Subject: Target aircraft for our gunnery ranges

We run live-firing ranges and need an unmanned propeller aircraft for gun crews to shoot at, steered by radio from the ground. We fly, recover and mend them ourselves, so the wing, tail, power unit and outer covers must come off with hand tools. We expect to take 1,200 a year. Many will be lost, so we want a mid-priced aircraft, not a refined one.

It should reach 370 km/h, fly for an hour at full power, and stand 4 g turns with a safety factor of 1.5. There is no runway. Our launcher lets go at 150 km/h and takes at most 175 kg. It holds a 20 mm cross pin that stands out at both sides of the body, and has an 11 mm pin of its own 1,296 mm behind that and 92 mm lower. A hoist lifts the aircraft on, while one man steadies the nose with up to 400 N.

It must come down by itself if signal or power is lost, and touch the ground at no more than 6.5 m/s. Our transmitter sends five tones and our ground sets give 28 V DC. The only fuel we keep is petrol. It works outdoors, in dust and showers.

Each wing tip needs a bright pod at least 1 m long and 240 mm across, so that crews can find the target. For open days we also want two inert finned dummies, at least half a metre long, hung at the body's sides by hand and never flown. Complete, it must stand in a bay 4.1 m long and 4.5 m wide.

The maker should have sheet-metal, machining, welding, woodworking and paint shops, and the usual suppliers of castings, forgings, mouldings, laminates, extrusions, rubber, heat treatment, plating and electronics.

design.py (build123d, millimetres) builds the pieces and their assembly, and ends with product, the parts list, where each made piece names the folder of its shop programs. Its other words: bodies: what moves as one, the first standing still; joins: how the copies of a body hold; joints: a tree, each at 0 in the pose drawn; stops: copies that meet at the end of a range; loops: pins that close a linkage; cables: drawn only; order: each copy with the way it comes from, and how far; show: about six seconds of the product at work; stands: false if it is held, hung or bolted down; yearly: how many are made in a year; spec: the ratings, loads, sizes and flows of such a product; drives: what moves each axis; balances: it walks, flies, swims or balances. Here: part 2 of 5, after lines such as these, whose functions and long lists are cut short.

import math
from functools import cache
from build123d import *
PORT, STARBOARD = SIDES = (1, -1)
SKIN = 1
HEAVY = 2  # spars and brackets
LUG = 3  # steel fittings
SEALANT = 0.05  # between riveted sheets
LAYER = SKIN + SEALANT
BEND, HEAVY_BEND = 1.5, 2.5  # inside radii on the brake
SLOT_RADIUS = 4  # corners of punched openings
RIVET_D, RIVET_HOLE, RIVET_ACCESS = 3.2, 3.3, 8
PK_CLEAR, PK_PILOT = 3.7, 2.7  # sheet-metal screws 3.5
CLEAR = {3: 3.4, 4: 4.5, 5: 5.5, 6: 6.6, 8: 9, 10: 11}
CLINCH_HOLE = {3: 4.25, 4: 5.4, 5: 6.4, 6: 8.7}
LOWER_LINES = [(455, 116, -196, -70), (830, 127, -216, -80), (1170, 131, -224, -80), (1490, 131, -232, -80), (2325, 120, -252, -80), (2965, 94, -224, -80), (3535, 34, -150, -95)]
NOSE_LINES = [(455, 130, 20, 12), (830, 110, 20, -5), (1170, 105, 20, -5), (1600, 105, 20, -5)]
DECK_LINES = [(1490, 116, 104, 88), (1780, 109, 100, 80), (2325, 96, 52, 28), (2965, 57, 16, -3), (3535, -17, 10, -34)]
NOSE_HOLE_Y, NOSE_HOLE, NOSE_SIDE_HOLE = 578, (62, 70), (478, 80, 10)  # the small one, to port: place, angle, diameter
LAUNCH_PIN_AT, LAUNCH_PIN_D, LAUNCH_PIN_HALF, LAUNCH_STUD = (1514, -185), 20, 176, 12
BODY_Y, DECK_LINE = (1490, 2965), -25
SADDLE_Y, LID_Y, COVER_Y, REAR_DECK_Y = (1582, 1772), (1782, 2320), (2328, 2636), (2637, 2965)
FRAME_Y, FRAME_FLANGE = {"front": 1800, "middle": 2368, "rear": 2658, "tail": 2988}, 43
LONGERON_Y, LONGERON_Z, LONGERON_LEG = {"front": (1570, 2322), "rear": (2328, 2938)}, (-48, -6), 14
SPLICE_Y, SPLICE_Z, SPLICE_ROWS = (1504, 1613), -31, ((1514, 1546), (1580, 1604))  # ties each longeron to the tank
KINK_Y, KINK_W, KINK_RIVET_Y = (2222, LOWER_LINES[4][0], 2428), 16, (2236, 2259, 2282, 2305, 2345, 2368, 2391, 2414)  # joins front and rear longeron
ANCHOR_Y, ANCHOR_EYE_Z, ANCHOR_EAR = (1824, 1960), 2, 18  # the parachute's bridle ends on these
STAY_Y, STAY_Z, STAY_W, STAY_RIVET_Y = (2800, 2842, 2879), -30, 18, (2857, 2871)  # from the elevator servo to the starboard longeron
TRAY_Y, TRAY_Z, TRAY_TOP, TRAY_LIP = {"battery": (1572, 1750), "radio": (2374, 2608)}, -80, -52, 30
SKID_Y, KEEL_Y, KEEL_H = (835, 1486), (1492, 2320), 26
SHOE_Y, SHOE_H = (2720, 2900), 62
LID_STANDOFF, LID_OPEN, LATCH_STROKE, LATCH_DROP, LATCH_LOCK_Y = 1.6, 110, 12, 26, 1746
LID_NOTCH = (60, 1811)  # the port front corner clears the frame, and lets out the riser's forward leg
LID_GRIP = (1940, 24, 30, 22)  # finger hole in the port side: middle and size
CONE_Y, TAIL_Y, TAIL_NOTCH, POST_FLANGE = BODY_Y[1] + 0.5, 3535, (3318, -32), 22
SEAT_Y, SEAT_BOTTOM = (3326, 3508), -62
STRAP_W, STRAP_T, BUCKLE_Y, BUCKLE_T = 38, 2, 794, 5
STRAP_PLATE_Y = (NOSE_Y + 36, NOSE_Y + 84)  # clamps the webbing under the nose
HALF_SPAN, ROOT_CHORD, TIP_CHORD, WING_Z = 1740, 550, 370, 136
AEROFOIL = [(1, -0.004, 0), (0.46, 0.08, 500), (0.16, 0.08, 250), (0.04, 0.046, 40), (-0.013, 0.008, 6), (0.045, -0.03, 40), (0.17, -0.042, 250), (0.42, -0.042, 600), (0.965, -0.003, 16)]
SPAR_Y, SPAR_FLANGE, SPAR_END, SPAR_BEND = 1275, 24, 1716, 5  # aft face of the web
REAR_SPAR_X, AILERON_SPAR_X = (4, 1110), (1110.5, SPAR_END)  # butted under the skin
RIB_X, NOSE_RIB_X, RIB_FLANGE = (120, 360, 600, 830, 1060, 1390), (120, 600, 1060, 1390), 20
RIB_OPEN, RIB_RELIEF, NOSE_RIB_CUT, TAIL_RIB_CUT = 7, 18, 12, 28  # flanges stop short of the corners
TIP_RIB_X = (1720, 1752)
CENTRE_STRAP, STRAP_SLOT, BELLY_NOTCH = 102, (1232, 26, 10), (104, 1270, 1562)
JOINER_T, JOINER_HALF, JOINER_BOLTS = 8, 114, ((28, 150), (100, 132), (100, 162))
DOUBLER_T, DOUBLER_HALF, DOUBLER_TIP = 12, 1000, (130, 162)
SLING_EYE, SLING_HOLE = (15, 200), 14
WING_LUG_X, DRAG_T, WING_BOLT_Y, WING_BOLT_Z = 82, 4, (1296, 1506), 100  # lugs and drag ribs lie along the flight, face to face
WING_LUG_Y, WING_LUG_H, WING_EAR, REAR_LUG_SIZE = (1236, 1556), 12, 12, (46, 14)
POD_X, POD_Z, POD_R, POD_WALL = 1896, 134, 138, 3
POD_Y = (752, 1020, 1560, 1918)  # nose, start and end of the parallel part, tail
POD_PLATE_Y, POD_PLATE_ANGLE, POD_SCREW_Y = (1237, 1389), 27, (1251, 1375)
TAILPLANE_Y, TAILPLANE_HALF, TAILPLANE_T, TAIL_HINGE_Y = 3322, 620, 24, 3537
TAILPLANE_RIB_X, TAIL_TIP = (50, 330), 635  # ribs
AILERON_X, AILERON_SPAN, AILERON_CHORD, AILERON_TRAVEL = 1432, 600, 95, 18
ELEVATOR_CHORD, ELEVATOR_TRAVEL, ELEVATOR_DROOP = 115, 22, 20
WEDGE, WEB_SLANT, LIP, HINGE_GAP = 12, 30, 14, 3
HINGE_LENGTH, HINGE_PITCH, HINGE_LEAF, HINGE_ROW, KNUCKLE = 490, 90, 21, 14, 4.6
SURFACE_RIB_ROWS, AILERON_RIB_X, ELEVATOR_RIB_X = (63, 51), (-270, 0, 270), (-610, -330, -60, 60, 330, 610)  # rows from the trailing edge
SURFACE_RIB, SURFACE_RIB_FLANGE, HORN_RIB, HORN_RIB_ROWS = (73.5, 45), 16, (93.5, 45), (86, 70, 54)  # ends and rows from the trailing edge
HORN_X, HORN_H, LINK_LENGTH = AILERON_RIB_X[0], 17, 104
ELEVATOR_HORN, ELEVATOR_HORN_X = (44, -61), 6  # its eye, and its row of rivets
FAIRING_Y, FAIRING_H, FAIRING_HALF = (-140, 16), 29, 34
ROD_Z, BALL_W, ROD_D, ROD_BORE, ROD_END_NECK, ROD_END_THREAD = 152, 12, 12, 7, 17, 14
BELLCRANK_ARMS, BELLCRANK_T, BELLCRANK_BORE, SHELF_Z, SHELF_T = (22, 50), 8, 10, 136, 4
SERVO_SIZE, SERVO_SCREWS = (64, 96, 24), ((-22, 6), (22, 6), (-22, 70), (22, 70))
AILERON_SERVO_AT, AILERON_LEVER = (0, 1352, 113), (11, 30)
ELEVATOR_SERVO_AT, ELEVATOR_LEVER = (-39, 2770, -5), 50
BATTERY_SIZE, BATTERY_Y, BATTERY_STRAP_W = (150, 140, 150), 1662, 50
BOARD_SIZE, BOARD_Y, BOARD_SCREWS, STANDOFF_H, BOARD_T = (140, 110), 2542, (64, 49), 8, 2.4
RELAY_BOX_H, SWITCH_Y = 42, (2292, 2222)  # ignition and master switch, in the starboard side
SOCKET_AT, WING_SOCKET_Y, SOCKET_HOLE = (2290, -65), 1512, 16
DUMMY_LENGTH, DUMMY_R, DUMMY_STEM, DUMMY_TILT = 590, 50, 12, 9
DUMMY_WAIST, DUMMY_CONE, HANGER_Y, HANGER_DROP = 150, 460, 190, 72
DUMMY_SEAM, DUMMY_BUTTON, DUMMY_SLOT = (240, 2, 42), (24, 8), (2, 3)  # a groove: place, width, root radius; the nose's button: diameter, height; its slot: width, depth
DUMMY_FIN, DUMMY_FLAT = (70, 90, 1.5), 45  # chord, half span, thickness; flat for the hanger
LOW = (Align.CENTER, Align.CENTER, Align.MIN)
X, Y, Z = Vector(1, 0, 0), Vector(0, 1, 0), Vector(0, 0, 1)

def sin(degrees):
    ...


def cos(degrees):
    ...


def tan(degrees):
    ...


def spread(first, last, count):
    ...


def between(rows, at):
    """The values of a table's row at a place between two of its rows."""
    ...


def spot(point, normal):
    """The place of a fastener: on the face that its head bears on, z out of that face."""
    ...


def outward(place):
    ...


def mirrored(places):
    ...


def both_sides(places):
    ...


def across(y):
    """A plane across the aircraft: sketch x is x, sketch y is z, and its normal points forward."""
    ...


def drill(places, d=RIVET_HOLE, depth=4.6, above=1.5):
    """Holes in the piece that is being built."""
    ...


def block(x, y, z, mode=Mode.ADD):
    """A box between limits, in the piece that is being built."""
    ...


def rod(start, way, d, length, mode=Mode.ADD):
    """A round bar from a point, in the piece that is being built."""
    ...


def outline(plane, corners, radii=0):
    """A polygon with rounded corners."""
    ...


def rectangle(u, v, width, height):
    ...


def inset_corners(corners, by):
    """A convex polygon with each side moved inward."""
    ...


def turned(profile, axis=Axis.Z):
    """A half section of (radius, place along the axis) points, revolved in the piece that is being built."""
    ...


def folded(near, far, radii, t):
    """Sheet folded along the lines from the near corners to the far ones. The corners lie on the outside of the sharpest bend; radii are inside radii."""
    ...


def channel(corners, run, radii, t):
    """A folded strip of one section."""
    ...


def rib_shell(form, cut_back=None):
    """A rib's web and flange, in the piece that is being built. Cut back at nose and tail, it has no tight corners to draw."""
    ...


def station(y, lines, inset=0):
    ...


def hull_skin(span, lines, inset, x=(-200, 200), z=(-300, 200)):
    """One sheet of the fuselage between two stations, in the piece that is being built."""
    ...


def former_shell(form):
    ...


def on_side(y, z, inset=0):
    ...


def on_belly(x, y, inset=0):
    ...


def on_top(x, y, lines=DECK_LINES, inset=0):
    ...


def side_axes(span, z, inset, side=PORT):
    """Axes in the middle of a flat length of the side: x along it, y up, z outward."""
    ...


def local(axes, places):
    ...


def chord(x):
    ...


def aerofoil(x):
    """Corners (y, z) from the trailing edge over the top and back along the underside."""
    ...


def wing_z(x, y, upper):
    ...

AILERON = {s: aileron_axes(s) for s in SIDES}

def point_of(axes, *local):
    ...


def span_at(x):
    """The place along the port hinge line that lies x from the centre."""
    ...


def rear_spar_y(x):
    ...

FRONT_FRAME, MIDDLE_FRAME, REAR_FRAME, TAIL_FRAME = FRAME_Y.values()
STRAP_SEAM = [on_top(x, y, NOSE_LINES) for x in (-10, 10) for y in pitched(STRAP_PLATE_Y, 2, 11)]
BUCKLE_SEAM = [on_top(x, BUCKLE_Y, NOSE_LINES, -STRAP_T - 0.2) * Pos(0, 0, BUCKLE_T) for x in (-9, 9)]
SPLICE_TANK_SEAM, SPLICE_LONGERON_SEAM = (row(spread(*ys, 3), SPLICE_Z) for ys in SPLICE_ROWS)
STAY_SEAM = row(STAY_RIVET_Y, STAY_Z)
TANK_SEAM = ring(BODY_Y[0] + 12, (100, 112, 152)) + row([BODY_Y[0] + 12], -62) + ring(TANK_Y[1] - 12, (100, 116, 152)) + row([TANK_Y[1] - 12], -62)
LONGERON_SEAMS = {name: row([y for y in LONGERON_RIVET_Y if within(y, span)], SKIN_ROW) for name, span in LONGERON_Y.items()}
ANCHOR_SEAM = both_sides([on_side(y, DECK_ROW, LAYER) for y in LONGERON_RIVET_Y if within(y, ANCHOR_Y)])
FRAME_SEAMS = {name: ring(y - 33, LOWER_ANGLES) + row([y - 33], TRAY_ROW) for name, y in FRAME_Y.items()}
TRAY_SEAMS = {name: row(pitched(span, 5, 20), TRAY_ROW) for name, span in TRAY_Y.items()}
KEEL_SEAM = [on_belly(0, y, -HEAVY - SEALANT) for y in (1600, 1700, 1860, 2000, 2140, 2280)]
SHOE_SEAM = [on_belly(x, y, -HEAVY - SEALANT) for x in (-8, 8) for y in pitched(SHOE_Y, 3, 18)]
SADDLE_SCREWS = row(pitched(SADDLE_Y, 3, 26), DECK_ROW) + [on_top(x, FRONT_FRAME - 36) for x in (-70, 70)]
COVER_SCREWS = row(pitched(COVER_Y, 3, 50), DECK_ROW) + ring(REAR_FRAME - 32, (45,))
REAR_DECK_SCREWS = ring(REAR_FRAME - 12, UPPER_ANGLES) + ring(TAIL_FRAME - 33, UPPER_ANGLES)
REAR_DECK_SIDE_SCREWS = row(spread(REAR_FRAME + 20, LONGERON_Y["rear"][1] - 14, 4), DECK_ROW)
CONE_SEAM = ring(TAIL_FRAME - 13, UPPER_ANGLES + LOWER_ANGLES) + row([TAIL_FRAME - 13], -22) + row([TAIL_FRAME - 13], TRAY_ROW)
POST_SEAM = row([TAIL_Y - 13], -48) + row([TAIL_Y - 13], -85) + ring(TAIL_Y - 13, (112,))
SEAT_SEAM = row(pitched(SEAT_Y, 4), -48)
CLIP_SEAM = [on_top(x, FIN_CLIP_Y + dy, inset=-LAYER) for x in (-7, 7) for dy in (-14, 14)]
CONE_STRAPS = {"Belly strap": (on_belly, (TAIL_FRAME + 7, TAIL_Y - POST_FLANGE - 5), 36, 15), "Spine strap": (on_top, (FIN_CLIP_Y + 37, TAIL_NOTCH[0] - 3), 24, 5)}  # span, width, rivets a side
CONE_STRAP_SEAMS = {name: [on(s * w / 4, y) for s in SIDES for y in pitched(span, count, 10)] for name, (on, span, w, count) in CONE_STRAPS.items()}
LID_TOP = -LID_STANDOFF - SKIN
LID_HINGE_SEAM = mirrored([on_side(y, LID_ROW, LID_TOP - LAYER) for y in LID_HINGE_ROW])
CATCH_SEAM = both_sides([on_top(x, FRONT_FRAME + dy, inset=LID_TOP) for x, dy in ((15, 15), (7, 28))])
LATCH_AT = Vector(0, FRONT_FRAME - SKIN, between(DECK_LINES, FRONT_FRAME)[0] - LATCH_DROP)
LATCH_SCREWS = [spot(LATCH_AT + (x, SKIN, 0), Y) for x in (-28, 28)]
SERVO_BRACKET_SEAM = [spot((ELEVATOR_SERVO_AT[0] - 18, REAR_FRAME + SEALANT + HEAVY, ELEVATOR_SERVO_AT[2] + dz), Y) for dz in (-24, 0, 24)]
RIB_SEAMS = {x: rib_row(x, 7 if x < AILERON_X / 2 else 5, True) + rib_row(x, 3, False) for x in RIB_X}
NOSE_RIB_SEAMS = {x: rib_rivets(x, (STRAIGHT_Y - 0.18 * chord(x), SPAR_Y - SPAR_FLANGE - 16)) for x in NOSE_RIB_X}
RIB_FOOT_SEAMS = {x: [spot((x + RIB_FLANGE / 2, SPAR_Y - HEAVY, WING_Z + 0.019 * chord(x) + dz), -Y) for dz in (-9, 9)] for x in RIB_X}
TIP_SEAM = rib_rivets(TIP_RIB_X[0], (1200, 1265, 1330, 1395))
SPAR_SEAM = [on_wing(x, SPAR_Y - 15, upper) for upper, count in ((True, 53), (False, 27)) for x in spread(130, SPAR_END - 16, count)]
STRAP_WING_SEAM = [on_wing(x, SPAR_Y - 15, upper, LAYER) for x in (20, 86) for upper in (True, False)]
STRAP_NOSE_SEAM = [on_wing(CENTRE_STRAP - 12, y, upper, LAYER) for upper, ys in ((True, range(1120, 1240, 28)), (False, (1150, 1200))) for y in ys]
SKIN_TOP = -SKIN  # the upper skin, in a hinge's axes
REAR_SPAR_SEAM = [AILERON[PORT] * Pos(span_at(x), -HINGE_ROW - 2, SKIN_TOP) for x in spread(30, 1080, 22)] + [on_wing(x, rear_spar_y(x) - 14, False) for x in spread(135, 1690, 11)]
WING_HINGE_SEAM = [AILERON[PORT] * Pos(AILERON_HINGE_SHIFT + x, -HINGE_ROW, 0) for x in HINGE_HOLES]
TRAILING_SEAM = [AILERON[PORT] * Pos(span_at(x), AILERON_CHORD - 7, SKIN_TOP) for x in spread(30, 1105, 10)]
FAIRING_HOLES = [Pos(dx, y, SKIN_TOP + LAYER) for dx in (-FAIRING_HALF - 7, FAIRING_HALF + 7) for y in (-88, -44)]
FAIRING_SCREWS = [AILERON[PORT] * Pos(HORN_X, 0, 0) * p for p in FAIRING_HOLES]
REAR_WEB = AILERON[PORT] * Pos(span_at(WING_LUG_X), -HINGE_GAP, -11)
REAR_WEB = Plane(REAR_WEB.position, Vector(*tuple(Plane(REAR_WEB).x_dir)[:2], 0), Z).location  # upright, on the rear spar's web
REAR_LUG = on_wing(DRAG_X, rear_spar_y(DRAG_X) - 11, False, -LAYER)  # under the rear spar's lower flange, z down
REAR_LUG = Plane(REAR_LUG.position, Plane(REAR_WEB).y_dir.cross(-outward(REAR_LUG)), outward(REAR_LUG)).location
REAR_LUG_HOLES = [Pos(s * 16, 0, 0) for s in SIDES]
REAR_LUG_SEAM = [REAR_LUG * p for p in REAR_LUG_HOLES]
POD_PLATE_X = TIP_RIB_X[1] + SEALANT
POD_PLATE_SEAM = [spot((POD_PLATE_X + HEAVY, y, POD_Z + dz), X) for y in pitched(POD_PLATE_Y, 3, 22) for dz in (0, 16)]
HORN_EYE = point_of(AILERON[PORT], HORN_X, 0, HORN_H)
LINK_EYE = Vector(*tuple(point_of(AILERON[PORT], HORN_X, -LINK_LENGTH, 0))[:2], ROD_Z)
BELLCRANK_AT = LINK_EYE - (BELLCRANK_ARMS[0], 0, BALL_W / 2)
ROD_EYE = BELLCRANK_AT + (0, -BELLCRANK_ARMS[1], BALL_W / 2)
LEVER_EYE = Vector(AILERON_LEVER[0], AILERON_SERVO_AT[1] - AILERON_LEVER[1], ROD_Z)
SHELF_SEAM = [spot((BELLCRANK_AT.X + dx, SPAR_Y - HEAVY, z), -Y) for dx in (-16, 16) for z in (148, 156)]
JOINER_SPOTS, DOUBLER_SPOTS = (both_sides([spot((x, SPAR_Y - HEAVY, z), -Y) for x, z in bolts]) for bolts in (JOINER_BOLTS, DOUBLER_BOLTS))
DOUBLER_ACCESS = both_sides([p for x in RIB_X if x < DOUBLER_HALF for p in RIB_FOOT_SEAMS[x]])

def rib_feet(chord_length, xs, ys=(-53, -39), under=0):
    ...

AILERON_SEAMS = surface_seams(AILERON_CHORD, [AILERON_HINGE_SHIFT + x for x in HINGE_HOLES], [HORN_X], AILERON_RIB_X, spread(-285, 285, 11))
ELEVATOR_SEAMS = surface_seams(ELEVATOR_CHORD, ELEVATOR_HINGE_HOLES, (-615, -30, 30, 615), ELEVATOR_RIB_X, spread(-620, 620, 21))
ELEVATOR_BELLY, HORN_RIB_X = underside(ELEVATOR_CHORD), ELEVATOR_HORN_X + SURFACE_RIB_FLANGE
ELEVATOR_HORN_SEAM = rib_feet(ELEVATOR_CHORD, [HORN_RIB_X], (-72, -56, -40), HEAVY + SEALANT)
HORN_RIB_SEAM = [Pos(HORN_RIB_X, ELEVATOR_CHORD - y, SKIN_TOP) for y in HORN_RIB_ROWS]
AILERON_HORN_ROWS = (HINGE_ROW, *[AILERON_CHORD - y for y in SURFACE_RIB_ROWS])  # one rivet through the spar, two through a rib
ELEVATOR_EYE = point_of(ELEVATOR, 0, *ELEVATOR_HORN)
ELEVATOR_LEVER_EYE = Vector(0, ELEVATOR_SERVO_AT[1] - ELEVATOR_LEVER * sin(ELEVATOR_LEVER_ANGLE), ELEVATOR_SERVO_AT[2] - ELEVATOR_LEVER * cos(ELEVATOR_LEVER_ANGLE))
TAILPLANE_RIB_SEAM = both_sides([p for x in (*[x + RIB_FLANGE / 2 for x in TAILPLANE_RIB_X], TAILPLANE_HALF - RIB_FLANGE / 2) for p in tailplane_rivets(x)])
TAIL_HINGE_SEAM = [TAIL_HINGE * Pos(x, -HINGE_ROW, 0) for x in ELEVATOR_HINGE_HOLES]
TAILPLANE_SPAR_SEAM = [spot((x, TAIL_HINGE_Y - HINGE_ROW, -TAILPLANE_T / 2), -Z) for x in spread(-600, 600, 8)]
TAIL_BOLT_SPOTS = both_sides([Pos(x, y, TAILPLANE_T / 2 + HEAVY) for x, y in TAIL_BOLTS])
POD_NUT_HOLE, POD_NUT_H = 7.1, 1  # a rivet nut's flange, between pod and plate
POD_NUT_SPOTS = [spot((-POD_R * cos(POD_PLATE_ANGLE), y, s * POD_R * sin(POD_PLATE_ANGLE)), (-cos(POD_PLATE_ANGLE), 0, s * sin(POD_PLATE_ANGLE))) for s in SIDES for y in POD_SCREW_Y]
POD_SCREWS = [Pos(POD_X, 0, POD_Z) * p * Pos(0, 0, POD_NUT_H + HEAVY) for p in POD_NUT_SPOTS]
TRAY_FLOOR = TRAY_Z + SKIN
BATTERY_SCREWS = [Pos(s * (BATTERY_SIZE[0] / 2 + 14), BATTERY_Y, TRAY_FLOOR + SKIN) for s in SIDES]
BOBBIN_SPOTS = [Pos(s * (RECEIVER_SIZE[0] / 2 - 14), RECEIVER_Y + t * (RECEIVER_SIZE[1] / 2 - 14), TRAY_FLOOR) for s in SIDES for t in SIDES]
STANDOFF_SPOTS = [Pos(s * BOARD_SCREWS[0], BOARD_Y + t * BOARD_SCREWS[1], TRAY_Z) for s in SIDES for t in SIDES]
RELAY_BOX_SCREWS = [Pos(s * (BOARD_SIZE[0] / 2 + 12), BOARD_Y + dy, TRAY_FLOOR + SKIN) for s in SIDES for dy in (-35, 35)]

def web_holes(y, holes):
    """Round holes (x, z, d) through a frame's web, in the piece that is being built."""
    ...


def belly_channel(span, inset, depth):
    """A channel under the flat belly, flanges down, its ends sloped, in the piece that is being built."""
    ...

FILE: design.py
def make_keel():
    with BuildPart() as keel:
        belly_channel(KEEL_Y, -SEALANT, KEEL_H)
        drill(KEEL_SEAM)
    return keel.part


def make_launch_shoe():
    with BuildPart() as shoe:
        belly_channel(SHOE_Y, -SEALANT, SHOE_H)
        drill(SHOE_SEAM)
        rod(on_belly(-30, sum(SHOE_Y) / 2, -SHOE_H + 16).position, X, 12, 60, Mode.SUBTRACT)
    return shoe.part


EXTERNAL_SOCKET = on_side(*SOCKET_AT)
SWITCHES = [Plane(p.position, Z, outward(p)).location for p in mirrored([on_side(y, SOCKET_AT[1], SKIN) for y in SWITCH_Y])]


def make_body_skin():
    with BuildPart() as skin:
        hull_skin(BODY_Y, DECK_LINES, 0, z=(-300, DECK_LINE))
        with BuildSketch(Plane.YZ):
            with Locations((LAUNCH_PIN_AT[0] - 25, LAUNCH_PIN_AT[1])):
                SlotCenterToCenter(50, LAUNCH_PIN_D + 10)
        extrude(amount=200, both=True, mode=Mode.SUBTRACT)
        for seam in (*LONGERON_SEAMS.values(), *FRAME_SEAMS.values(), *TRAY_SEAMS.values()):
            drill([p * Rot(0, 0, 45) for p in seam], above=2)
        drill(TANK_SEAM + KEEL_SEAM + SHOE_SEAM + SPLICE_TANK_SEAM + SPLICE_LONGERON_SEAM + STAY_SEAM)
        drill([EXTERNAL_SOCKET], SOCKET_HOLE + 0.2)
        drill(SWITCHES, 12.2)
    return skin.part


def make_saddle_deck():
    with BuildPart() as deck:
        hull_skin(SADDLE_Y, DECK_LINES, 0, z=(DECK_LINE, 200))
        drill(SADDLE_SCREWS, PK_CLEAR)
        drill([on_top(0, LATCH_LOCK_Y)], 8)  # a screwdriver reaches the latch's ground lock
    return deck.part


def make_parachute_lid():
    with BuildPart() as lid:
        hull_skin(LID_Y, DECK_LINES, LID_TOP, z=(DECK_LINE + 6, 200))
        block((LID_NOTCH[0], 200), (LID_Y[0] - 1, LID_NOTCH[1]), (DECK_LINE, 200), Mode.SUBTRACT)
        extrude(outline(Plane.YZ, rectangle(*LID_GRIP), SLOT_RADIUS), 200, dir=X, mode=Mode.SUBTRACT)
        drill(LID_HINGE_SEAM, CLINCH_HOLE[3])
        drill(CATCH_SEAM)
    return lid.part


def make_equipment_cover():
    with BuildPart() as cover:
        hull_skin(COVER_Y, DECK_LINES, 0, z=(DECK_LINE, 200))
        drill(COVER_SCREWS, PK_CLEAR)
    return cover.part


def make_rear_deck():
    with BuildPart() as deck:
        hull_skin(REAR_DECK_Y, DECK_LINES, 0, z=(DECK_LINE, 200))
        drill(REAR_DECK_SCREWS + REAR_DECK_SIDE_SCREWS, PK_CLEAR)
    return deck.part


@cache
def make_port_tail_cone():
    with BuildPart() as cone:
        hull_skin((CONE_Y, TAIL_Y), DECK_LINES, 0, x=(0, 200))
        block((-1, 200), (TAIL_NOTCH[0], TAIL_Y + 1), (TAIL_NOTCH[1], 100), Mode.SUBTRACT)
        drill(CONE_SEAM + POST_SEAM + SEAT_SEAM + CLIP_SEAM + sum(CONE_STRAP_SEAMS.values(), []))
    return cone.part


def opposite(piece):
    with BuildPart() as other:
        add(piece.mirror(Plane.YZ))
    return other.part


def make_starboard_tail_cone():
    return opposite(make_port_tail_cone())


FRAME_FORMS = {name: (y, -FRAME_FLANGE, DECK_LINES, LAYER) for name, y in FRAME_Y.items()}
POST_FORM = (TAIL_Y, -POST_FLANGE, DECK_LINES, LAYER)
FRAME_HOLES = {"front": [(0, -40, 110), (0, -170, 80), (0, LATCH_AT.Z, 12)],
               "middle": [(0, 10, 100), (0, -150, 110)], "rear": [(22, -5, 70), (0, -140, 110)], "tail": [(0, -45, 120), (0, -160, 70)]}


def frame(name, rivets, screws=()):
    """A frame with its lightening holes and the notches of the longerons, in the piece that is being built."""
    y = FRAME_Y[name]
    former_shell(FRAME_FORMS[name])
    web_holes(y - SKIN / 2, FRAME_HOLES[name])
    if name != "tail":
        for s in SIDES:
            block((s * (station(y, DECK_LINES)[0] - LONGERON_LEG - 3), s * 200), (y - FRAME_FLANGE - 1, y + 1), (LONGERON_Z[0] - 1, LONGERON_Z[1] + 1), Mode.SUBTRACT)
    drill(FRAME_SEAMS[name] + rivets)
    if screws:
        drill(screws, PK_PILOT)


def make_front_frame():
    with BuildPart() as part:
        frame("front", [], SADDLE_SCREWS[-2:])
        drill(LATCH_SCREWS, CLEAR[4])
    return part.part


def make_middle_frame():
    with BuildPart() as part:
        frame("middle", [])
    return part.part


def make_rear_frame():
    with BuildPart() as part:
        frame("rear", SERVO_BRACKET_SEAM, REAR_DECK_SCREWS + COVER_SCREWS[-2:])
    return part.part


def make_tail_frame():
    with BuildPart() as part:
        frame("tail", CONE_SEAM, REAR_DECK_SCREWS)
    return part.part


AERIAL_Z = -110
POST_SLOT = (-48, 24, 48)  # for the elevator rod: middle, width, height


def make_tail_post():
    with BuildPart() as post:
        former_shell(POST_FORM)
        with BuildSketch(across(TAIL_Y + 1)):
            with Locations((0, POST_SLOT[0])):
                SlotOverall(POST_SLOT[2], POST_SLOT[1], rotation=90)
        extrude(amount=3, mode=Mode.SUBTRACT)
        drill(POST_SEAM)
        web_holes(TAIL_Y, [(0, AERIAL_Z, 8)])
    return post.part


def longeron(name, rivets, screws):
    """A channel inside the port side, open inward, in the piece that is being built."""
    a, b = (on_side(y, 0, LAYER) for y in LONGERON_Y[name])
    leg = outward(a) * -LONGERON_LEG
    low, high = (a.position + Z * z for z in LONGERON_Z)
    add(channel([low + leg, low, high, high + leg], b.position - a.position, BEND, SKIN))
    drill(LONGERON_SEAMS[name] + rivets)
    drill(screws, PK_PILOT)


@cache
def make_port_front_longeron():
    with BuildPart() as part:
        longeron("front", SPLICE_LONGERON_SEAM + ANCHOR_SEAM, SADDLE_SCREWS)
        block((0, 200), [sum(ANCHOR_Y) / 2 + s * (ANCHOR_EAR + 1) for s in SIDES], (LONGERON_Z[1] - 3.5, 0), Mode.SUBTRACT)
    return part.part


@cache
def make_port_rear_longeron():
    with BuildPart() as part:
        longeron("rear", STAY_SEAM, REAR_DECK_SIDE_SCREWS + COVER_SCREWS)
    return part.part


def make_starboard_front_longeron():
    return opposite(make_port_front_longeron())


def make_starboard_rear_longeron():
    return opposite(make_port_rear_longeron())


def make_longeron_splice():
    with BuildPart() as strap:
        with BuildSketch():
            RectangleRounded(SPLICE_Y[1] - SPLICE_Y[0], 18, 3)
        extrude(amount=-HEAVY)
        drill(local(side_axes(SPLICE_Y, SPLICE_Z, 2 * LAYER), SPLICE_TANK_SEAM + SPLICE_LONGERON_SEAM))
    return strap.part


def make_kink_splice():
    with BuildPart() as strap:  # about its row of rivets
        add(channel([on_side(y, -KINK_W / 2, 2 * LAYER).position for y in KINK_Y], Z * KINK_W, 2 * LUG, LUG))
        drill([on_side(y, 0) for y in KINK_RIVET_Y], depth=7)
    return strap.part


def anchor_axes(side):
    return side_axes(ANCHOR_Y, 0, 2 * LAYER, side)


def make_bridle_anchor():
    length, low, high = (ANCHOR_Y[1] - ANCHOR_Y[0]) / 2, LONGERON_Z[0] + 3, LONGERON_Z[1] - 3
    half = [((length, low), 3), ((length, high), 3), ((ANCHOR_EAR, high), 2), ((8, ANCHOR_EYE_Z + 10), 9)]
    with BuildPart() as anchor:  # lies in the longeron, with its ear through the upper flange
        extrude(outline(Plane.XY, *zip(*half, *[((-x, y), r) for (x, y), r in half[::-1]])), LUG, dir=-Z)
        drill(local(anchor_axes(PORT), ANCHOR_SEAM + LONGERON_SEAMS["front"]), depth=7)
        drill([Pos(0, ANCHOR_EYE_Z, 0)], CLEAR[6])
    return anchor.part


def cone_strap_axes(name):
    on, span, *_ = CONE_STRAPS[name]
    middle = on(0, sum(span) / 2, inset=LAYER)
    return Plane(middle.position, X, outward(middle)).location


def make_cone_strap(name):
    _, span, width, _ = CONE_STRAPS[name]
    with BuildPart() as strap:  # butt strap, which closes the two halves of the tail cone to a tube
        with BuildSketch():
            RectangleRounded(width, span[1] - span[0], 3)
        extrude(amount=-SKIN)
        drill(local(cone_strap_axes(name), CONE_STRAP_SEAMS[name]))
    return strap.part


def cross_member(span, web_z, edge_z, radius=BEND):
    """A channel from side to side of the fuselage, in the piece that is being built."""
    ends = []
    for y in (span[0] - 10, span[1] + 10):
        half = between([(at, on_side(at, 0, LAYER).position.X) for at in span], y)[0]
        ends.append([(-half, y, edge_z), (-half, y, web_z), (half, y, web_z), (half, y, edge_z)])
    add(folded(*ends, radius, SKIN))
    block((-200, 200), span, (-300, 200), Mode.INTERSECT)


def make_battery_tray():
    with BuildPart() as tray:
        cross_member(TRAY_Y["battery"], TRAY_Z, TRAY_TOP)
        for y, way in zip(TRAY_Y["battery"], (-1, 1)):  # lips, which carry the battery across the span
            half, edge = between(LOWER_LINES, y)[0] - 5, y + way * (BEND + 2 * SKIN)
            add(channel([(-half, y, TRAY_FLOOR), (-half, edge, TRAY_FLOOR), (-half, edge, TRAY_FLOOR - TRAY_LIP)], X * 2 * half, BEND, SKIN))
        drill(TRAY_SEAMS["battery"])
        drill(BATTERY_SCREWS, CLINCH_HOLE[5])
    return tray.part


def make_radio_tray():
    with BuildPart() as tray:
        cross_member(TRAY_Y["radio"], TRAY_Z, TRAY_TOP)
        drill(TRAY_SEAMS["radio"])
        drill(BOBBIN_SPOTS, CLEAR[4])
        drill(STANDOFF_SPOTS, 4.2)
        drill(RELAY_BOX_SCREWS, CLINCH_HOLE[4])
    return tray.part


def make_tailplane_seat():
    with BuildPart() as seat:
        cross_member(SEAT_Y, -TAILPLANE_T / 2, SEAT_BOTTOM)
        drill(SEAT_SEAM)
        drill(TAIL_BOLT_SPOTS, CLINCH_HOLE[6], 30)
    return seat.part


def hat(half, foot, height, width):
    """A hat section of these inside sizes over something on a tray, about the middle of its feet's underside."""
    corners = [(-half - foot, 0), (-half, 0), (-half, height), (half, height), (half, 0), (half + foot, 0)]
    return channel([(x, -width / 2, z) for x, z in corners[::-1]], Y * width, [BEND] * 4, SKIN)


def make_battery_strap():
    with BuildPart() as strap:
        add(hat(BATTERY_SIZE[0] / 2 + 0.1, 22, BATTERY_SIZE[2], BATTERY_STRAP_W))
        drill(local(Pos(0, BATTERY_Y, TRAY_FLOOR), BATTERY_SCREWS), CLEAR[5])
    return strap.part


def make_relay_cover():
    with BuildPart() as cover:
        add(hat(BOARD_SIZE[0] / 2 + 3, 16, RELAY_BOX_H - SKIN, BOARD_SIZE[1]))
        drill(local(Pos(0, BOARD_Y, TRAY_FLOOR), RELAY_BOX_SCREWS), CLEAR[4])
    return cover.part


def make_lid_catch():
    under = lambda y: on_top(-22, y, inset=LID_TOP + LAYER).position
    corner = under(FRONT_FRAME + 4)
    with BuildPart() as catch:
        add(channel([under(FRONT_FRAME + 35), corner, (corner.X, corner.Y, LATCH_AT.Z - 13)], X * 44, HEAVY_BEND, HEAVY))
        drill(CATCH_SEAM)
        rod(LATCH_AT, Y, 9, 10, Mode.SUBTRACT)
    return catch.part


LID_SEAL_SIZE, LID_SEAL_Y = (110, 10, 3.6), FRONT_FRAME - 11


def make_lid_seal():
    with BuildPart() as seal:  # sponge strip, which the shut lid squeezes by a quarter
        Box(*LID_SEAL_SIZE, align=LOW)
    return seal.part


def strap_path():
    """The webbing's middle line (y, z): under the nose's lip, up through the hole and back to the buckle."""
    under = lambda y: (y, between(NOSE_LINES, y)[0] - LAYER - STRAP_T / 2)
    over = lambda y: (y, between(NOSE_LINES, y)[0] + STRAP_T / 2 + 0.2)
    return [under(STRAP_PLATE_Y[0]), under(NOSE_HOLE_Y - 22), (580, 236), over(BUCKLE_Y - 34), over(BUCKLE_Y + 14)]


def make_lifting_strap():
    with BuildPart() as strap:
        add(channel([(-STRAP_W / 2, y, z + STRAP_T / 2) for y, z in strap_path()], X * STRAP_W, [14, 44, 30], STRAP_T))
        drill(STRAP_SEAM)
        drill(BUCKLE_SEAM, depth=10)
    return strap.part


STRAP_PLATE = on_top(0, sum(STRAP_PLATE_Y) / 2, NOSE_LINES, LAYER + STRAP_T)
STRAP_PLATE = Plane(STRAP_PLATE.position, X, outward(STRAP_PLATE)).location

def make_strap_plate():
    with BuildPart() as plate:
        with BuildSketch():
            RectangleRounded(STRAP_W, STRAP_PLATE_Y[1] - STRAP_PLATE_Y[0], 4)
        extrude(amount=-HEAVY)
        drill(local(STRAP_PLATE, STRAP_SEAM), depth=7)
    return plate.part


def make_buckle():
    with BuildPart() as buckle:
        with BuildSketch():
            RectangleRounded(STRAP_W + 14, 50, 7)
            with GridLocations(1, 22, 1, 2):
                RectangleRounded(STRAP_W + 2, 15, 2, mode=Mode.SUBTRACT)
            with Locations(*[(p.position.X, 0) for p in BUCKLE_SEAM]):
                Circle(RIVET_HOLE / 2, mode=Mode.SUBTRACT)
        extrude(amount=BUCKLE_T)
    return buckle.part


# Display dummies, about the nose, along y

HANGER_SCREWS = [Pos(0, HANGER_Y + dy, DUMMY_FLAT + HEAVY) for dy in (-11, 11)]
STEM_END = DUMMY_LENGTH - 22  # within the slitting saw's reach of the fins' front
WOOD_PILOT, WOOD_PILOT_DEPTH = 2.8, 26
HANGER_SHIFT = 11  # from the hanger's upright to the dummy's axis
DUMMY_X = LAUNCH_PIN_HALF + HEAVY / 2 + HANGER_SHIFT


def dummy_curves():
    """Half outline (radius, y): an elliptical nose, and two arcs down to the stem."""
    waist, turn = Vector(DUMMY_R, DUMMY_WAIST), Vector(DUMMY_R + DUMMY_STEM, DUMMY_WAIST + DUMMY_CONE) / 2
    return [Edge.make_bezier((0, 0), (DUMMY_R, 0), waist, weights=[1, math.sqrt(0.5), 1]), Edge.make_tangent_arc(waist, Y, turn), Edge.make_tangent_arc((DUMMY_STEM, DUMMY_CONE), -Y, turn)]


def make_dummy():
    fin_chord, _, fin_t = DUMMY_FIN
    with BuildPart() as dummy:
        stem = Wire.make_polygon([(DUMMY_STEM, DUMMY_CONE), (DUMMY_STEM, STEM_END), (0, STEM_END), (0, 0)], close=False)
        revolve(Face(Wire([*dummy_curves(), *stem.edges()])), Axis.Y)
        rod((0, 0, 0), Y, *DUMMY_BUTTON)
        block((-DUMMY_R, DUMMY_R), (0, DUMMY_SLOT[1]), (-DUMMY_SLOT[0] / 2, DUMMY_SLOT[0] / 2), Mode.SUBTRACT)
        with BuildSketch(across(DUMMY_SEAM[0])):
            Circle(DUMMY_R)
            Circle(DUMMY_SEAM[2], mode=Mode.SUBTRACT)
        extrude(amount=-DUMMY_SEAM[1], mode=Mode.SUBTRACT)
        block((-40, 40), (HANGER_Y - 22, HANGER_Y + 22), (DUMMY_FLAT, 60), Mode.SUBTRACT)
        with Locations(*[Location((0, DUMMY_LENGTH - fin_chord / 2, 0), (0, a, 0)) for a in (45, -45)]):
            Box(30, fin_chord, fin_t + 0.1, mode=Mode.SUBTRACT)
        drill(HANGER_SCREWS, WOOD_PILOT, WOOD_PILOT_DEPTH)
    return dummy.part


def make_dummy_fin():
    fin_chord, half, fin_t = DUMMY_FIN
    with BuildPart() as fin:  # two of them halved together make the cross
        with BuildSketch():
            RectangleRounded(2 * half, fin_chord, 3)
            with Locations((0, fin_chord / 2)):
                Rectangle(fin_t + 0.2, fin_chord + 0.2, mode=Mode.SUBTRACT)
        extrude(amount=fin_t / 2, both=True)
    return fin.part


def make_hanger():
    eye, x = HANGER_DROP, HANGER_SHIFT + HEAVY / 2
    with BuildPart() as hanger:
        add(channel([(-10, HANGER_Y - 20, DUMMY_FLAT), (x, HANGER_Y - 20, DUMMY_FLAT), (x, HANGER_Y - 20, eye + 15)], Y * 40, HEAVY_BEND, HEAVY))
        extrude(outline(Plane.YZ, [(HANGER_Y + y, z) for y, z in ((-20, 0), (20, 0), (20, eye - 16), (13, eye + 14), (-13, eye + 14), (-20, eye - 16))], [0, 0, 0, 10, 10, 0]), 30, both=True, mode=Mode.INTERSECT)
        rod((0, HANGER_Y, eye), X, LAUNCH_STUD + 0.5, 20, Mode.SUBTRACT)
        drill(HANGER_SCREWS, CLEAR[4])
    return hanger.part


# Wing

AEROFOIL_RADII = [r for _, _, r in AEROFOIL[1:]]


def skin_corners(x):
    """The wing skin's section, with the lower lip that lies under the trailing edge."""
    corners = aerofoil(x)
    edge, crown, belly, kink = (Vector(*corners[k]) for k in (0, 1, 7, 8))
    along = (edge - crown).normalized()
    down = Vector(along.Y, -along.X) * (SKIN + LAYER)
    share = (edge + down - belly).cross(along).Z / (kink - belly).cross(along).Z
    return [(x, y, z) for y, z in corners[:8]] + [(x, p.X, p.Y) for p in (belly + (kink - belly) * share, edge + down)]


@cache
def make_port_wing_skin():
    with BuildPart() as skin:
        add(folded(skin_corners(-20), skin_corners(HALF_SPAN + 20), AEROFOIL_RADII, SKIN))
        block((0.1, HALF_SPAN), (1000, 1700), (0, 300), Mode.INTERSECT)
        block((-1, BELLY_NOTCH[0]), BELLY_NOTCH[1:], (0, 131), Mode.SUBTRACT)
        block((-1, 35), (SPAR_Y - 2, SPAR_Y + JOINER_T + 2), (150, 200), Mode.SUBTRACT)  # for the sling eyes
        with Locations(AILERON[PORT]):
            with Locations((-AILERON_SPAN / 2 - 2, -HINGE_GAP, 0)):
                Box(700, 200, 80, align=(Align.MIN, Align.MIN, Align.CENTER), mode=Mode.SUBTRACT)
        with BuildSketch(Plane(AILERON[PORT])):
            with Locations((HORN_X, -76)):
                RectangleRounded(30, 96, 8)  # the link comes up here
        extrude(amount=-6, mode=Mode.SUBTRACT)
        drill(SPAR_SEAM + STRAP_WING_SEAM + STRAP_NOSE_SEAM + REAR_SPAR_SEAM + WING_HINGE_SEAM + TRAILING_SEAM + TIP_SEAM + [p for seams in (RIB_SEAMS, NOSE_RIB_SEAMS) for seam in seams.values() for p in seam])
        drill(FAIRING_SCREWS, PK_PILOT)
    return skin.part


def make_starboard_wing_skin():
    return opposite(make_port_wing_skin())


@cache
def make_port_spar():
    def end(x):
        top, bottom = aerofoil(x)[1][1] - LAYER, aerofoil(x)[7][1] + LAYER
        return [(x, SPAR_Y - SPAR_FLANGE, top), (x, SPAR_Y, top), (x, SPAR_Y, bottom), (x, SPAR_Y - SPAR_FLANGE, bottom)]

    with BuildPart() as spar:
        add(folded(end(-5), end(SPAR_END + 5), SPAR_BEND, HEAVY))
        block((0.1, SPAR_END), (1000, 1700), (0, 300), Mode.INTERSECT)
        drill(SPAR_SEAM + STRAP_WING_SEAM + SHELF_SEAM + [p for seam in RIB_FOOT_SEAMS.values() for p in seam])
        drill(JOINER_SPOTS + DOUBLER_SPOTS, CLEAR[6])
    return spar.part


def make_starboard_spar():
    return opposite(make_port_spar())


@cache
def make_port_rear_spar(span=REAR_SPAR_X):
    def end(x):
        top = point_of(AILERON[PORT], span_at(x), -HINGE_GAP, SKIN_TOP - LAYER)
        forward = -Plane(REAR_WEB).y_dir
        under = lambda p: Vector(p.X, p.Y, between(aerofoil(p.X)[7:], p.Y)[0] + LAYER)
        web = point_of(REAR_WEB, (top - REAR_WEB.position).dot(Plane(REAR_WEB).x_dir), 0, 0)
        slope = Plane(AILERON[PORT]).y_dir
        top = top + slope * ((web - top).dot(forward) / slope.dot(forward))
        return [top - slope * 20, top, under(top), under(top + forward * 20)]

    with BuildPart() as spar:
        add(folded(*map(end, span), BEND, SKIN))
        drill(REAR_SPAR_SEAM + WING_HINGE_SEAM + REAR_LUG_SEAM)
    return spar.part


def make_starboard_rear_spar(span=REAR_SPAR_X):
    return opposite(make_port_rear_spar(span))


def rib_outline(x, y0, y1, inset=LAYER):
    """Corners and radii of the room inside the skin at x, from y0 (None: the leading edge) to y1."""
    corners = inset_corners(aerofoil(x)[:9], inset)
    radii = [r + SKIN - inset for _, _, r in AEROFOIL]
    cut = lambda y, upper: ((y, between(corners[4::-1] if upper else corners[4:], y)[0]), 5)
    kept = lambda ks: [(corners[k], radii[k]) for k in ks if (y0 or 0) < corners[k][0] < y1]
    front = [cut(y0, True), cut(y0, False)] if y0 else kept([4])
    return tuple(zip(cut(y1, True), *kept([1, 2, 3]), *front, *kept([5, 6, 7]), cut(y1, False)))


def rib_form(x):
    return (Plane.YZ.offset(x), *rib_outline(x + RIB_FLANGE, SPAR_Y + SEALANT, rear_spar_y(x + RIB_FLANGE) - 26 + RIB_OPEN), RIB_FLANGE)


def nose_rib_form(x):
    return (Plane.YZ.offset(x), *rib_outline(x + RIB_FLANGE, None, SPAR_Y - SPAR_FLANGE - 1 + RIB_OPEN), RIB_FLANGE)


def make_rib(x):
    with BuildPart() as rib:  # the same piece serves both wing halves
        rib_shell(rib_form(x), -1)
        for upper in (True, False):
            rod((x - 1, SPAR_Y, wing_z(x + RIB_FLANGE, SPAR_Y, upper) + (-LAYER if upper else LAYER)), X, RIB_RELIEF, RIB_FLANGE + 2, Mode.SUBTRACT)
        for y, d in ((1321, 38), (1376, 30)) if x < AILERON_X - 200 else ((1308, 28), (1352, 24)):
            rod((x - 1, y, (wing_z(x, y, True) + wing_z(x, y, False)) / 2), X, d, 3, Mode.SUBTRACT)
        drill(RIB_SEAMS[x] + RIB_FOOT_SEAMS[x])
    return rib.part


def make_nose_rib(x):
    with BuildPart() as rib:
        rib_shell(nose_rib_form(x), NOSE_RIB_CUT)
        rod((x - 1, SPAR_Y - SPAR_FLANGE - 28, WING_Z + 0.019 * chord(x)), X, 26, 3, Mode.SUBTRACT)
        drill(NOSE_RIB_SEAMS[x])
    return rib.part


def tip_rib_form():
    corners, radii = rib_outline(HALF_SPAN, None, rear_spar_y(HALF_SPAN) - 4)
    return Plane((TIP_RIB_X[1], 0, 0), -Y, -X), [(-y, z) for y, z in corners], radii, TIP_RIB_X[1] - TIP_RIB_X[0]


@cache
def make_port_tip_rib():
    with BuildPart() as rib:
        rib_shell(tip_rib_form())
        drill(TIP_SEAM + POD_PLATE_SEAM)
    return rib.part


def make_starboard_tip_rib():
    return opposite(make_port_tip_rib())


def centre_strap_form(inset):
    """The outside of the strap over the two halves' leading edges, or with inset its inside."""
    wires = []
    for x in (-CENTRE_STRAP, 0, CENTRE_STRAP):
        corners, radii = rib_outline(abs(x), None, SPAR_Y + 10, inset - LAYER)
        wires.append(outline(Plane.YZ.offset(x), corners, [0, *radii[1:-1], 0]).outer_wire())
    return Solid.make_loft(wires, ruled=True)


STRAP_SLOT_CORNERS = rectangle(0, *STRAP_SLOT)


def make_centre_strap():
    with BuildPart() as strap:
        add(centre_strap_form(0))
        add(centre_strap_form(SKIN), mode=Mode.SUBTRACT)
        block((-200, 200), (1000, SPAR_Y - 6), (0, 300), Mode.INTERSECT)
        extrude(outline(Plane.XY.offset(WING_Z + 20), STRAP_SLOT_CORNERS, SLOT_RADIUS), 40, dir=Z, mode=Mode.SUBTRACT)
        drill(both_sides(STRAP_WING_SEAM + STRAP_NOSE_SEAM))
    return strap.part


JOINER_Z = (aerofoil(JOINER_HALF)[7][1] + 2, aerofoil(JOINER_HALF)[1][1] - 2)


def make_spar_joiner():
    (bottom, top), (eye_x, eye_z) = JOINER_Z, SLING_EYE
    half = [((JOINER_HALF, bottom), 3), ((JOINER_HALF, top), 3), ((2 * eye_x + 3, top), 0), ((2 * eye_x - 2, eye_z + 17), 11)]
    corners = half + [((0, eye_z + 11), 5)] + [((-x, z), r) for (x, z), r in half[::-1]]
    with BuildPart() as joiner:  # joins the spars, and carries the eyes for sling and parachute
        extrude(outline(across(SPAR_Y), *zip(*corners)), JOINER_T, dir=Y)
        drill(JOINER_SPOTS, CLEAR[6], JOINER_T + 4)
        drill(both_sides([spot((eye_x, SPAR_Y, eye_z), -Y)]), SLING_HOLE, JOINER_T + 1)
    return joiner.part


def make_drag_rib():
    front, (fore, aft), low = SPAR_Y + JOINER_T, WING_BOLT_Y, WING_BOLT_Z - WING_EAR + 1
    pad = [tuple(point_of(REAR_LUG, 0, dy, -LAYER - LUG - 0.05))[1:] for dy in (14, -6)]
    corners = [((front, JOINER_Z[1] - 3), 0), ((front, low), 8), ((fore + 12, low), 10), ((fore + 50, 106), 20), ((aft - 24, 112), 6), ((aft - 8, low), 10), ((aft + 12, low), 10),
               (pad[0], 3), (pad[1], 0), ((pad[1][0], pad[1][1] + 10), 2), ((front + 70, JOINER_Z[1] - 3), 40)]
    with BuildPart() as rib:  # welded to the joiner; leads the parachute's pull and the wing's loads into the two bolts of its side
        extrude(outline(Plane.YZ, *zip(*corners)), DRAG_T / 2, both=True)
        for y, z, d in [(fore, WING_BOLT_Z, CLEAR[8]), (aft, WING_BOLT_Z, CLEAR[8]), (LEVER_EYE.Y, ROD_Z - 1, 26), (1400, 137, 30), (1455, 134, 22)]:
            rod((-DRAG_T, y, z), X, d, 2 * DRAG_T, Mode.SUBTRACT)
    return rib.part


def make_spar_doubler():
    clear = LAYER + HEAVY + SPAR_BEND + 0.2
    top, bottom = aerofoil(JOINER_HALF + 30)[1][1] - clear, aerofoil(JOINER_HALF + 30)[7][1] + clear
    half = [(JOINER_HALF + 30, bottom), (DOUBLER_HALF, DOUBLER_TIP[0]), (DOUBLER_HALF, DOUBLER_TIP[1]), (JOINER_HALF + 30, top)]
    with BuildPart() as doubler:  # lies in the spars' channels and carries the wing's bending across the centre
        extrude(outline(across(SPAR_Y - HEAVY), half + [(-x, z) for x, z in half[::-1]], [0, 6, 6, 0] * 2), DOUBLER_T, dir=-Y)
        drill(JOINER_SPOTS + DOUBLER_SPOTS, CLEAR[6], above=DOUBLER_T)
        drill(DOUBLER_ACCESS, RIVET_ACCESS, above=DOUBLER_T)  # clears the ribs' rivets
    return doubler.part


def make_rear_lug():
    with BuildPart() as lug:  # welded under the drag rib's tail, inside the rear spar
        with BuildSketch(Plane.XY.offset(-LAYER)):
            RectangleRounded(*REAR_LUG_SIZE, 3)
        extrude(amount=-LUG)
        drill(REAR_LUG_HOLES)
    return lug.part


AILERON_SERVO = Pos(AILERON_SERVO_AT)
ELEVATOR_SERVO = Plane(ELEVATOR_SERVO_AT, Z, X).location


def servo_screws(sheet):
    return [spot((x, y, -sheet), -Z) for x, y in SERVO_SCREWS]


def make_servo_tray():
    y, z = SPAR_Y + JOINER_T, AILERON_SERVO_AT[2] - LUG
    with BuildPart() as tray:
        add(channel([(-40, y, 162), (-40, y, z), (-40, AILERON_SERVO_AT[1] + SERVO_SIZE[1] - 12, z)], X * 80, LUG, LUG))
        drill(JOINER_SPOTS, CLEAR[6], JOINER_T + 6)
        drill([AILERON_SERVO * p for p in servo_screws(LUG)], CLEAR[4])
    return tray.part


def make_servo_bracket():
    (x, y, z), face = ELEVATOR_SERVO_AT, REAR_FRAME + SEALANT
    tab = [(-on_side(at, 0, 2 * LAYER + HEAVY).position.X, at) for at in STAY_Y[1:]]
    with BuildPart() as bracket:  # its aft end goes on as a stay, which takes the rod's thrust
        add(channel([(u, v, z - 34) for u, v in [(x - 28, face), (x, face), (x, STAY_Y[0]), *tab]], Z * 68, HEAVY_BEND, HEAVY))
        top = STAY_Z + STAY_W / 2
        extrude(outline(Plane.YZ, [(y + 6, z + 34), (STAY_Y[0] - 8, top), (STAY_Y[2] + 5, top), (STAY_Y[2] + 5, z + 34)]), 200, both=True, mode=Mode.SUBTRACT)
        drill(SERVO_BRACKET_SEAM + STAY_SEAM)
        drill([ELEVATOR_SERVO * p for p in servo_screws(HEAVY)], CLEAR[4])
    return bracket.part


def make_bellcrank_shelf():
    y, z = SPAR_Y + SEALANT, SHELF_Z - SHELF_T
    with BuildPart() as shelf:  # about the pivot's plane
        add(channel([(-23, y, 166), (-23, y, z), (-23, BELLCRANK_AT.Y + 13, z)], X * 46, SHELF_T, SHELF_T))
        drill(local(Pos(BELLCRANK_AT.X, 0, 0), SHELF_SEAM), depth=8)
        drill([Pos(0, BELLCRANK_AT.Y, SHELF_Z)], CLINCH_HOLE[6])
    return shelf.part


BELLCRANK_EYES = ((BELLCRANK_ARMS[0], 0), (0, -BELLCRANK_ARMS[1]))


def make_bellcrank():
    a, b = BELLCRANK_ARMS
    with BuildPart() as crank:
        extrude(outline(Plane.XY, [(-11, 11), (a + 9, 8), (a + 9, -6), (7, -b - 8), (-8, -b - 8)], [10, 6, 6, 6, 6]), BELLCRANK_T / 2, both=True)
        Hole(BELLCRANK_BORE / 2)
        with Locations(*BELLCRANK_EYES):
            Hole(2.5)
    return crank.part


POST_H = BELLCRANK_AT.Z - BELLCRANK_T - 0.05 - SHELF_Z
PIVOT_PROFILE = [(8, 0), (8, POST_H), (BELLCRANK_BORE / 2 - 0.025, POST_H), (BELLCRANK_BORE / 2 - 0.025, POST_H + BELLCRANK_T + 0.1), (BELLCRANK_BORE / 2 - 0.225, POST_H + BELLCRANK_T + 0.3)]
PIVOT_TOP = PIVOT_PROFILE[-1][1]


def make_pivot_post():
    with BuildPart() as post:
        turned([(CLEAR[6] / 2, 0), *PIVOT_PROFILE, (CLEAR[6] / 2, PIVOT_TOP)])
    return post.part


RODS = {"Aileron rod": (LEVER_EYE, ROD_EYE), "Aileron link": (LINK_EYE, HORN_EYE), "Elevator rod": (ELEVATOR_LEVER_EYE, ELEVATOR_EYE)}


def tube_length(name):
    a, b = RODS[name]
    return (b - a).length - 2 * ROD_END_NECK


def make_push_rod(name):
    with BuildPart() as tube:  # tapped M8 x 1 at both ends
        Cylinder(ROD_D / 2, tube_length(name), align=LOW)
        Hole(ROD_BORE / 2)
        drill([spot((0, 0, 0), -Z), Pos(0, 0, tube_length(name))], 8, ROD_END_THREAD + 4)
    return tube.part


# Control surfaces, in their hinge's axes


def surface_top(span, chord_length, seams):
    block((-span / 2, span / 2), (HINGE_GAP, chord_length), (SKIN_TOP - SKIN, SKIN_TOP))
    drill([p for seam in seams[:4] for p in seam])


def surface_shell(span, chord_length, seams):
    """Spar and underside in one folded sheet, in the piece that is being built."""
    top, nose = SKIN_TOP - LAYER, HINGE_GAP - 0.5
    depth = (SKIN + (chord_length - LIP - nose) * tan(WEDGE)) / (1 + tan(WEB_SLANT) * tan(WEDGE))
    corners = [(HINGE_ROW + 6.5, top), (nose, top), (nose + depth * tan(WEB_SLANT), top - depth), (chord_length - LIP, top - SKIN), (chord_length, top - SKIN)]
    add(channel([(-span / 2, y, z) for y, z in corners], X * span, BEND, SKIN))
    drill(seams[0] + seams[1] + seams[3] + seams[4], depth=3.5)


def make_aileron_top():
    with BuildPart() as top:
        surface_top(AILERON_SPAN, AILERON_CHORD, AILERON_SEAMS)
    return top.part


def make_aileron_shell():
    with BuildPart() as shell:
        surface_shell(AILERON_SPAN, AILERON_CHORD, AILERON_SEAMS)
    return shell.part


def make_elevator_top():
    with BuildPart() as top:
        surface_top(2 * TAIL_TIP, ELEVATOR_CHORD, ELEVATOR_SEAMS)
        drill(HORN_RIB_SEAM)
    return top.part


def make_elevator_shell():
    with BuildPart() as shell:
        surface_shell(2 * TAIL_TIP, ELEVATOR_CHORD, ELEVATOR_SEAMS)
        drill(ELEVATOR_HORN_SEAM)
    return shell.part


def z_rib(ends):
    """A Z that ties both skins of a control surface, about the trailing edge and its upper rivets, in the piece that is being built."""
    top, web = SKIN_TOP - LAYER, -SURFACE_RIB_FLANGE / 2
    foot = lambda y: top - SKIN + (y + LIP) * tan(WEDGE) + (LAYER + SKIN) / cos(WEDGE)
    end = lambda y: [(-web, y, top), (web, y, top), (web, y, foot(y)), (3 * web, y, foot(y))]
    add(folded(end(-ends[0] - 3), end(-ends[1] + 3), SKIN, SKIN))
    block((-50, 50), (-ends[0], -ends[1]), (-50, 0), Mode.INTERSECT)


def make_surface_rib():
    with BuildPart() as rib:
        z_rib(SURFACE_RIB)
        drill([Pos(0, -y, SKIN_TOP) for y in SURFACE_RIB_ROWS] + rib_feet(0, [0]))
    return rib.part


def make_horn_rib():
    with BuildPart() as rib:  # takes the elevator horn's rivets
        z_rib(HORN_RIB)
        drill(local(Pos(HORN_RIB_X, ELEVATOR_CHORD, 0), HORN_RIB_SEAM + ELEVATOR_HORN_SEAM))
    return rib.part


def make_aileron_horn():
    base, x, back = SKIN_TOP + SEALANT, -BALL_W / 2 - HEAVY, AILERON_CHORD - SURFACE_RIB_ROWS[1] + 7
    front = HINGE_ROW - 7
    with BuildPart() as horn:
        add(channel([(8, -10, base), (x, -10, base), (x, -10, HORN_H + 8)], Y * (back + 10), HEAVY_BEND, HEAVY))
        extrude(outline(Plane.YZ, [(front, -3), (back, -3), (back, 9), (-7, HORN_H + 9), (-7, HORN_H - 7), (front, 6)], [0, 0, 0, 7, 5, 0]), 20, both=True, mode=Mode.INTERSECT)
        drill([Pos(0, y, base + HEAVY) for y in AILERON_HORN_ROWS])
        rod((0, 0, HORN_H), -X, 5.1, 10, Mode.SUBTRACT)
    return horn.part


def make_elevator_horn():
    eye = point_of(ELEVATOR_BELLY.inverse(), 0, *ELEVATOR_HORN)
    x = -BALL_W / 2 - HEAVY
    with BuildPart() as horn:  # in the axes of the elevator's underside
        add(channel([(16, -90, -SEALANT), (x, -90, -SEALANT), (x, -90, eye.Z - 12)], Y * 60, HEAVY_BEND, HEAVY))
        extrude(outline(Plane.YZ, [(-80, 1), (-32, 1), (-32, -10), (eye.Y + 7, eye.Z - 9), (eye.Y - 9, eye.Z - 9), (-80, -10)], [0, 0, 0, 7, 7, 0]), 20, both=True, mode=Mode.INTERSECT)
        drill(local(ELEVATOR_BELLY, ELEVATOR_HORN_SEAM))
        rod(eye, -X, 5.1, 10, Mode.SUBTRACT)
    return horn.part


def fairing_form(inset):
    """The horn fairing's outside, or with inset its inside, on a plinth."""
    wires = []
    for y, h in zip((FAIRING_Y[0], -20, FAIRING_Y[1]), (2, FAIRING_H, FAIRING_H)):
        base, w, crown = SKIN_TOP + LAYER - inset, FAIRING_HALF, 5
        shift = inset * min(h / FAIRING_H, 1) * 0.72
        p = lambda x, z: Vector(x, y, base + z)
        flanks = [[p(s * (w - shift), 0), p(s * (w - 19 - shift), 0), p(s * (w - 6 - shift), h), p(s * (crown - shift), h)] for s in SIDES]
        rim = [p(w - shift, 0), p(w + 14, 0), p(w + 14, -8 + inset), p(-w - 14, -8 + inset), p(-w - 14, 0), p(shift - w, 0)]
        wires.append(Wire([*[Edge.make_line(a, b) for a, b in zip(rim, rim[1:])], Edge.make_bezier(*flanks[1]), Edge.make_line(flanks[1][3], flanks[0][3]), Edge.make_bezier(*flanks[0][::-1])]))
    return Solid.make_loft(wires, ruled=True)


def make_horn_fairing():
    with BuildPart() as fairing:
        add(fairing_form(0))
        add(fairing_form(SKIN), mode=Mode.SUBTRACT)
        extrude(outline(Plane.YZ, [(-26, -5), (-26, 6), (4, 9), (FAIRING_Y[1] + 1, 20), (FAIRING_Y[1] + 1, -5)]), 60, both=True, mode=Mode.SUBTRACT)  # clears the raised aileron
        drill(FAIRING_HOLES, PK_CLEAR)
    return fairing.part


# Pods, about their axis


def pod_curves(wall):
    """Half outline (radius, y): an elliptical nose, a parallel part and an ogive tail."""
    nose, front, back, tail = POD_Y
    r = POD_R - wall
    ogive = ((tail - back) ** 2 + (POD_R - 9) ** 2) / (2 * (POD_R - 9))
    end = math.degrees(math.asin((tail - 9 - back) / (ogive - 9)))
    arc = lambda a: Vector(POD_R - ogive + (ogive - wall) * cos(a), back + (ogive - wall) * sin(a))
    centre = arc(end).Y - arc(end).X * tan(end)
    cap = arc(end).X / cos(end)
    return [Edge.make_bezier((0, nose + wall), (r, nose + wall), (r, front), weights=[1, 0.62, 1]), Edge.make_line((r, front), (r, back)), Edge.make_three_point_arc(arc(0), arc(end / 2), arc(end)),
            Edge.make_three_point_arc(arc(end), (cap * cos(45 + end / 2), centre + cap * sin(45 + end / 2)), (0, centre + cap))]


def pod_half(wall):
    curves = pod_curves(wall)
    return Solid.revolve(Face(Wire([*curves, Edge.make_line(curves[-1] @ 1, curves[0] @ 0)])), -180, Axis.Y)


@cache
def make_pod_shell():
    with BuildPart() as shell:
        add(pod_half(0))
        add(pod_half(POD_WALL), mode=Mode.SUBTRACT)
        split(bisect_by=Plane.XY.offset(0.2))  # room for the bond
        drill(POD_NUT_SPOTS, POD_NUT_HOLE)
    return shell.part


def make_opposite_pod_shell():
    return opposite(make_pod_shell())


POD_WEB_T = 9


def make_pod_web():
    curves = pod_curves(POD_WALL + 0.2)
    edge = [tuple(curves[0] @ u)[:2] for u in spread(0.08, 1, 14)] + [tuple(curves[2] @ u)[:2] for u in spread(0, 0.94, 14)]
    with BuildPart() as web:  # bonded across the split
        with BuildSketch():
            with BuildLine():
                for s in SIDES:
                    Spline(*[(s * x, y) for x, y in edge[:14]])
                    Line((s * edge[13][0], edge[13][1]), (s * edge[14][0], edge[14][1]))
                    ThreePointArc(*[(s * edge[k][0], edge[k][1]) for k in (14, 20, 27)])
                for x, y in (edge[0], edge[-1]):
                    Line((-x, y), (x, y))
            make_face()
            with Locations(*[(0, y) for y in spread(POD_Y[1] - 60, POD_Y[2] + 70, 4)]):
                Circle(90, mode=Mode.SUBTRACT)
        extrude(amount=POD_WEB_T / 2, both=True)
    return web.part


def make_pod_plate():
    reach = POD_R + POD_NUT_H + HEAVY
    knee = (reach - (POD_X - POD_PLATE_X) * cos(POD_PLATE_ANGLE)) / sin(POD_PLATE_ANGLE)
    edge = Vector(POD_X - reach * cos(POD_PLATE_ANGLE) + 15 * sin(POD_PLATE_ANGLE), reach * sin(POD_PLATE_ANGLE) + 15 * cos(POD_PLATE_ANGLE))
    corners = [(edge.X, edge.Y), (POD_PLATE_X, knee), (POD_PLATE_X, -knee), (edge.X, -edge.Y)]
    with BuildPart() as plate:
        add(channel([(x, POD_PLATE_Y[0], POD_Z + z) for x, z in corners], Y * (POD_PLATE_Y[1] - POD_PLATE_Y[0]), 20, HEAVY))
        drill(POD_PLATE_SEAM)
        drill(POD_SCREWS, CLEAR[5])
    return plate.part


def make_starboard_pod_plate():
    return opposite(make_pod_plate())


# Tail

TAILPLANE_NOSE = (-11, 34, 4, 60)  # apex and shoulder aft of the leading edge, and their inside radii

def tailplane_corners(y1):
    apex, shoulder, _, _ = TAILPLANE_NOSE
    half = TAILPLANE_T / 2
    return [(y1, half), (TAILPLANE_Y + shoulder, half), (TAILPLANE_Y + apex + 1, 0), (TAILPLANE_Y + shoulder, -half), (y1, -half)]


def make_tailplane_skin():
    *_, nose, shoulder = TAILPLANE_NOSE
    with BuildPart() as skin:
        add(channel([(-TAILPLANE_HALF, y, z) for y, z in tailplane_corners(TAIL_HINGE_Y - HINGE_GAP)], X * 2 * TAILPLANE_HALF, [shoulder, nose, shoulder], SKIN))
        drill(TAILPLANE_RIB_SEAM + TAIL_HINGE_SEAM + TAILPLANE_SPAR_SEAM)
        drill(TAIL_BOLT_SPOTS, CLEAR[6], 30)
    return skin.part
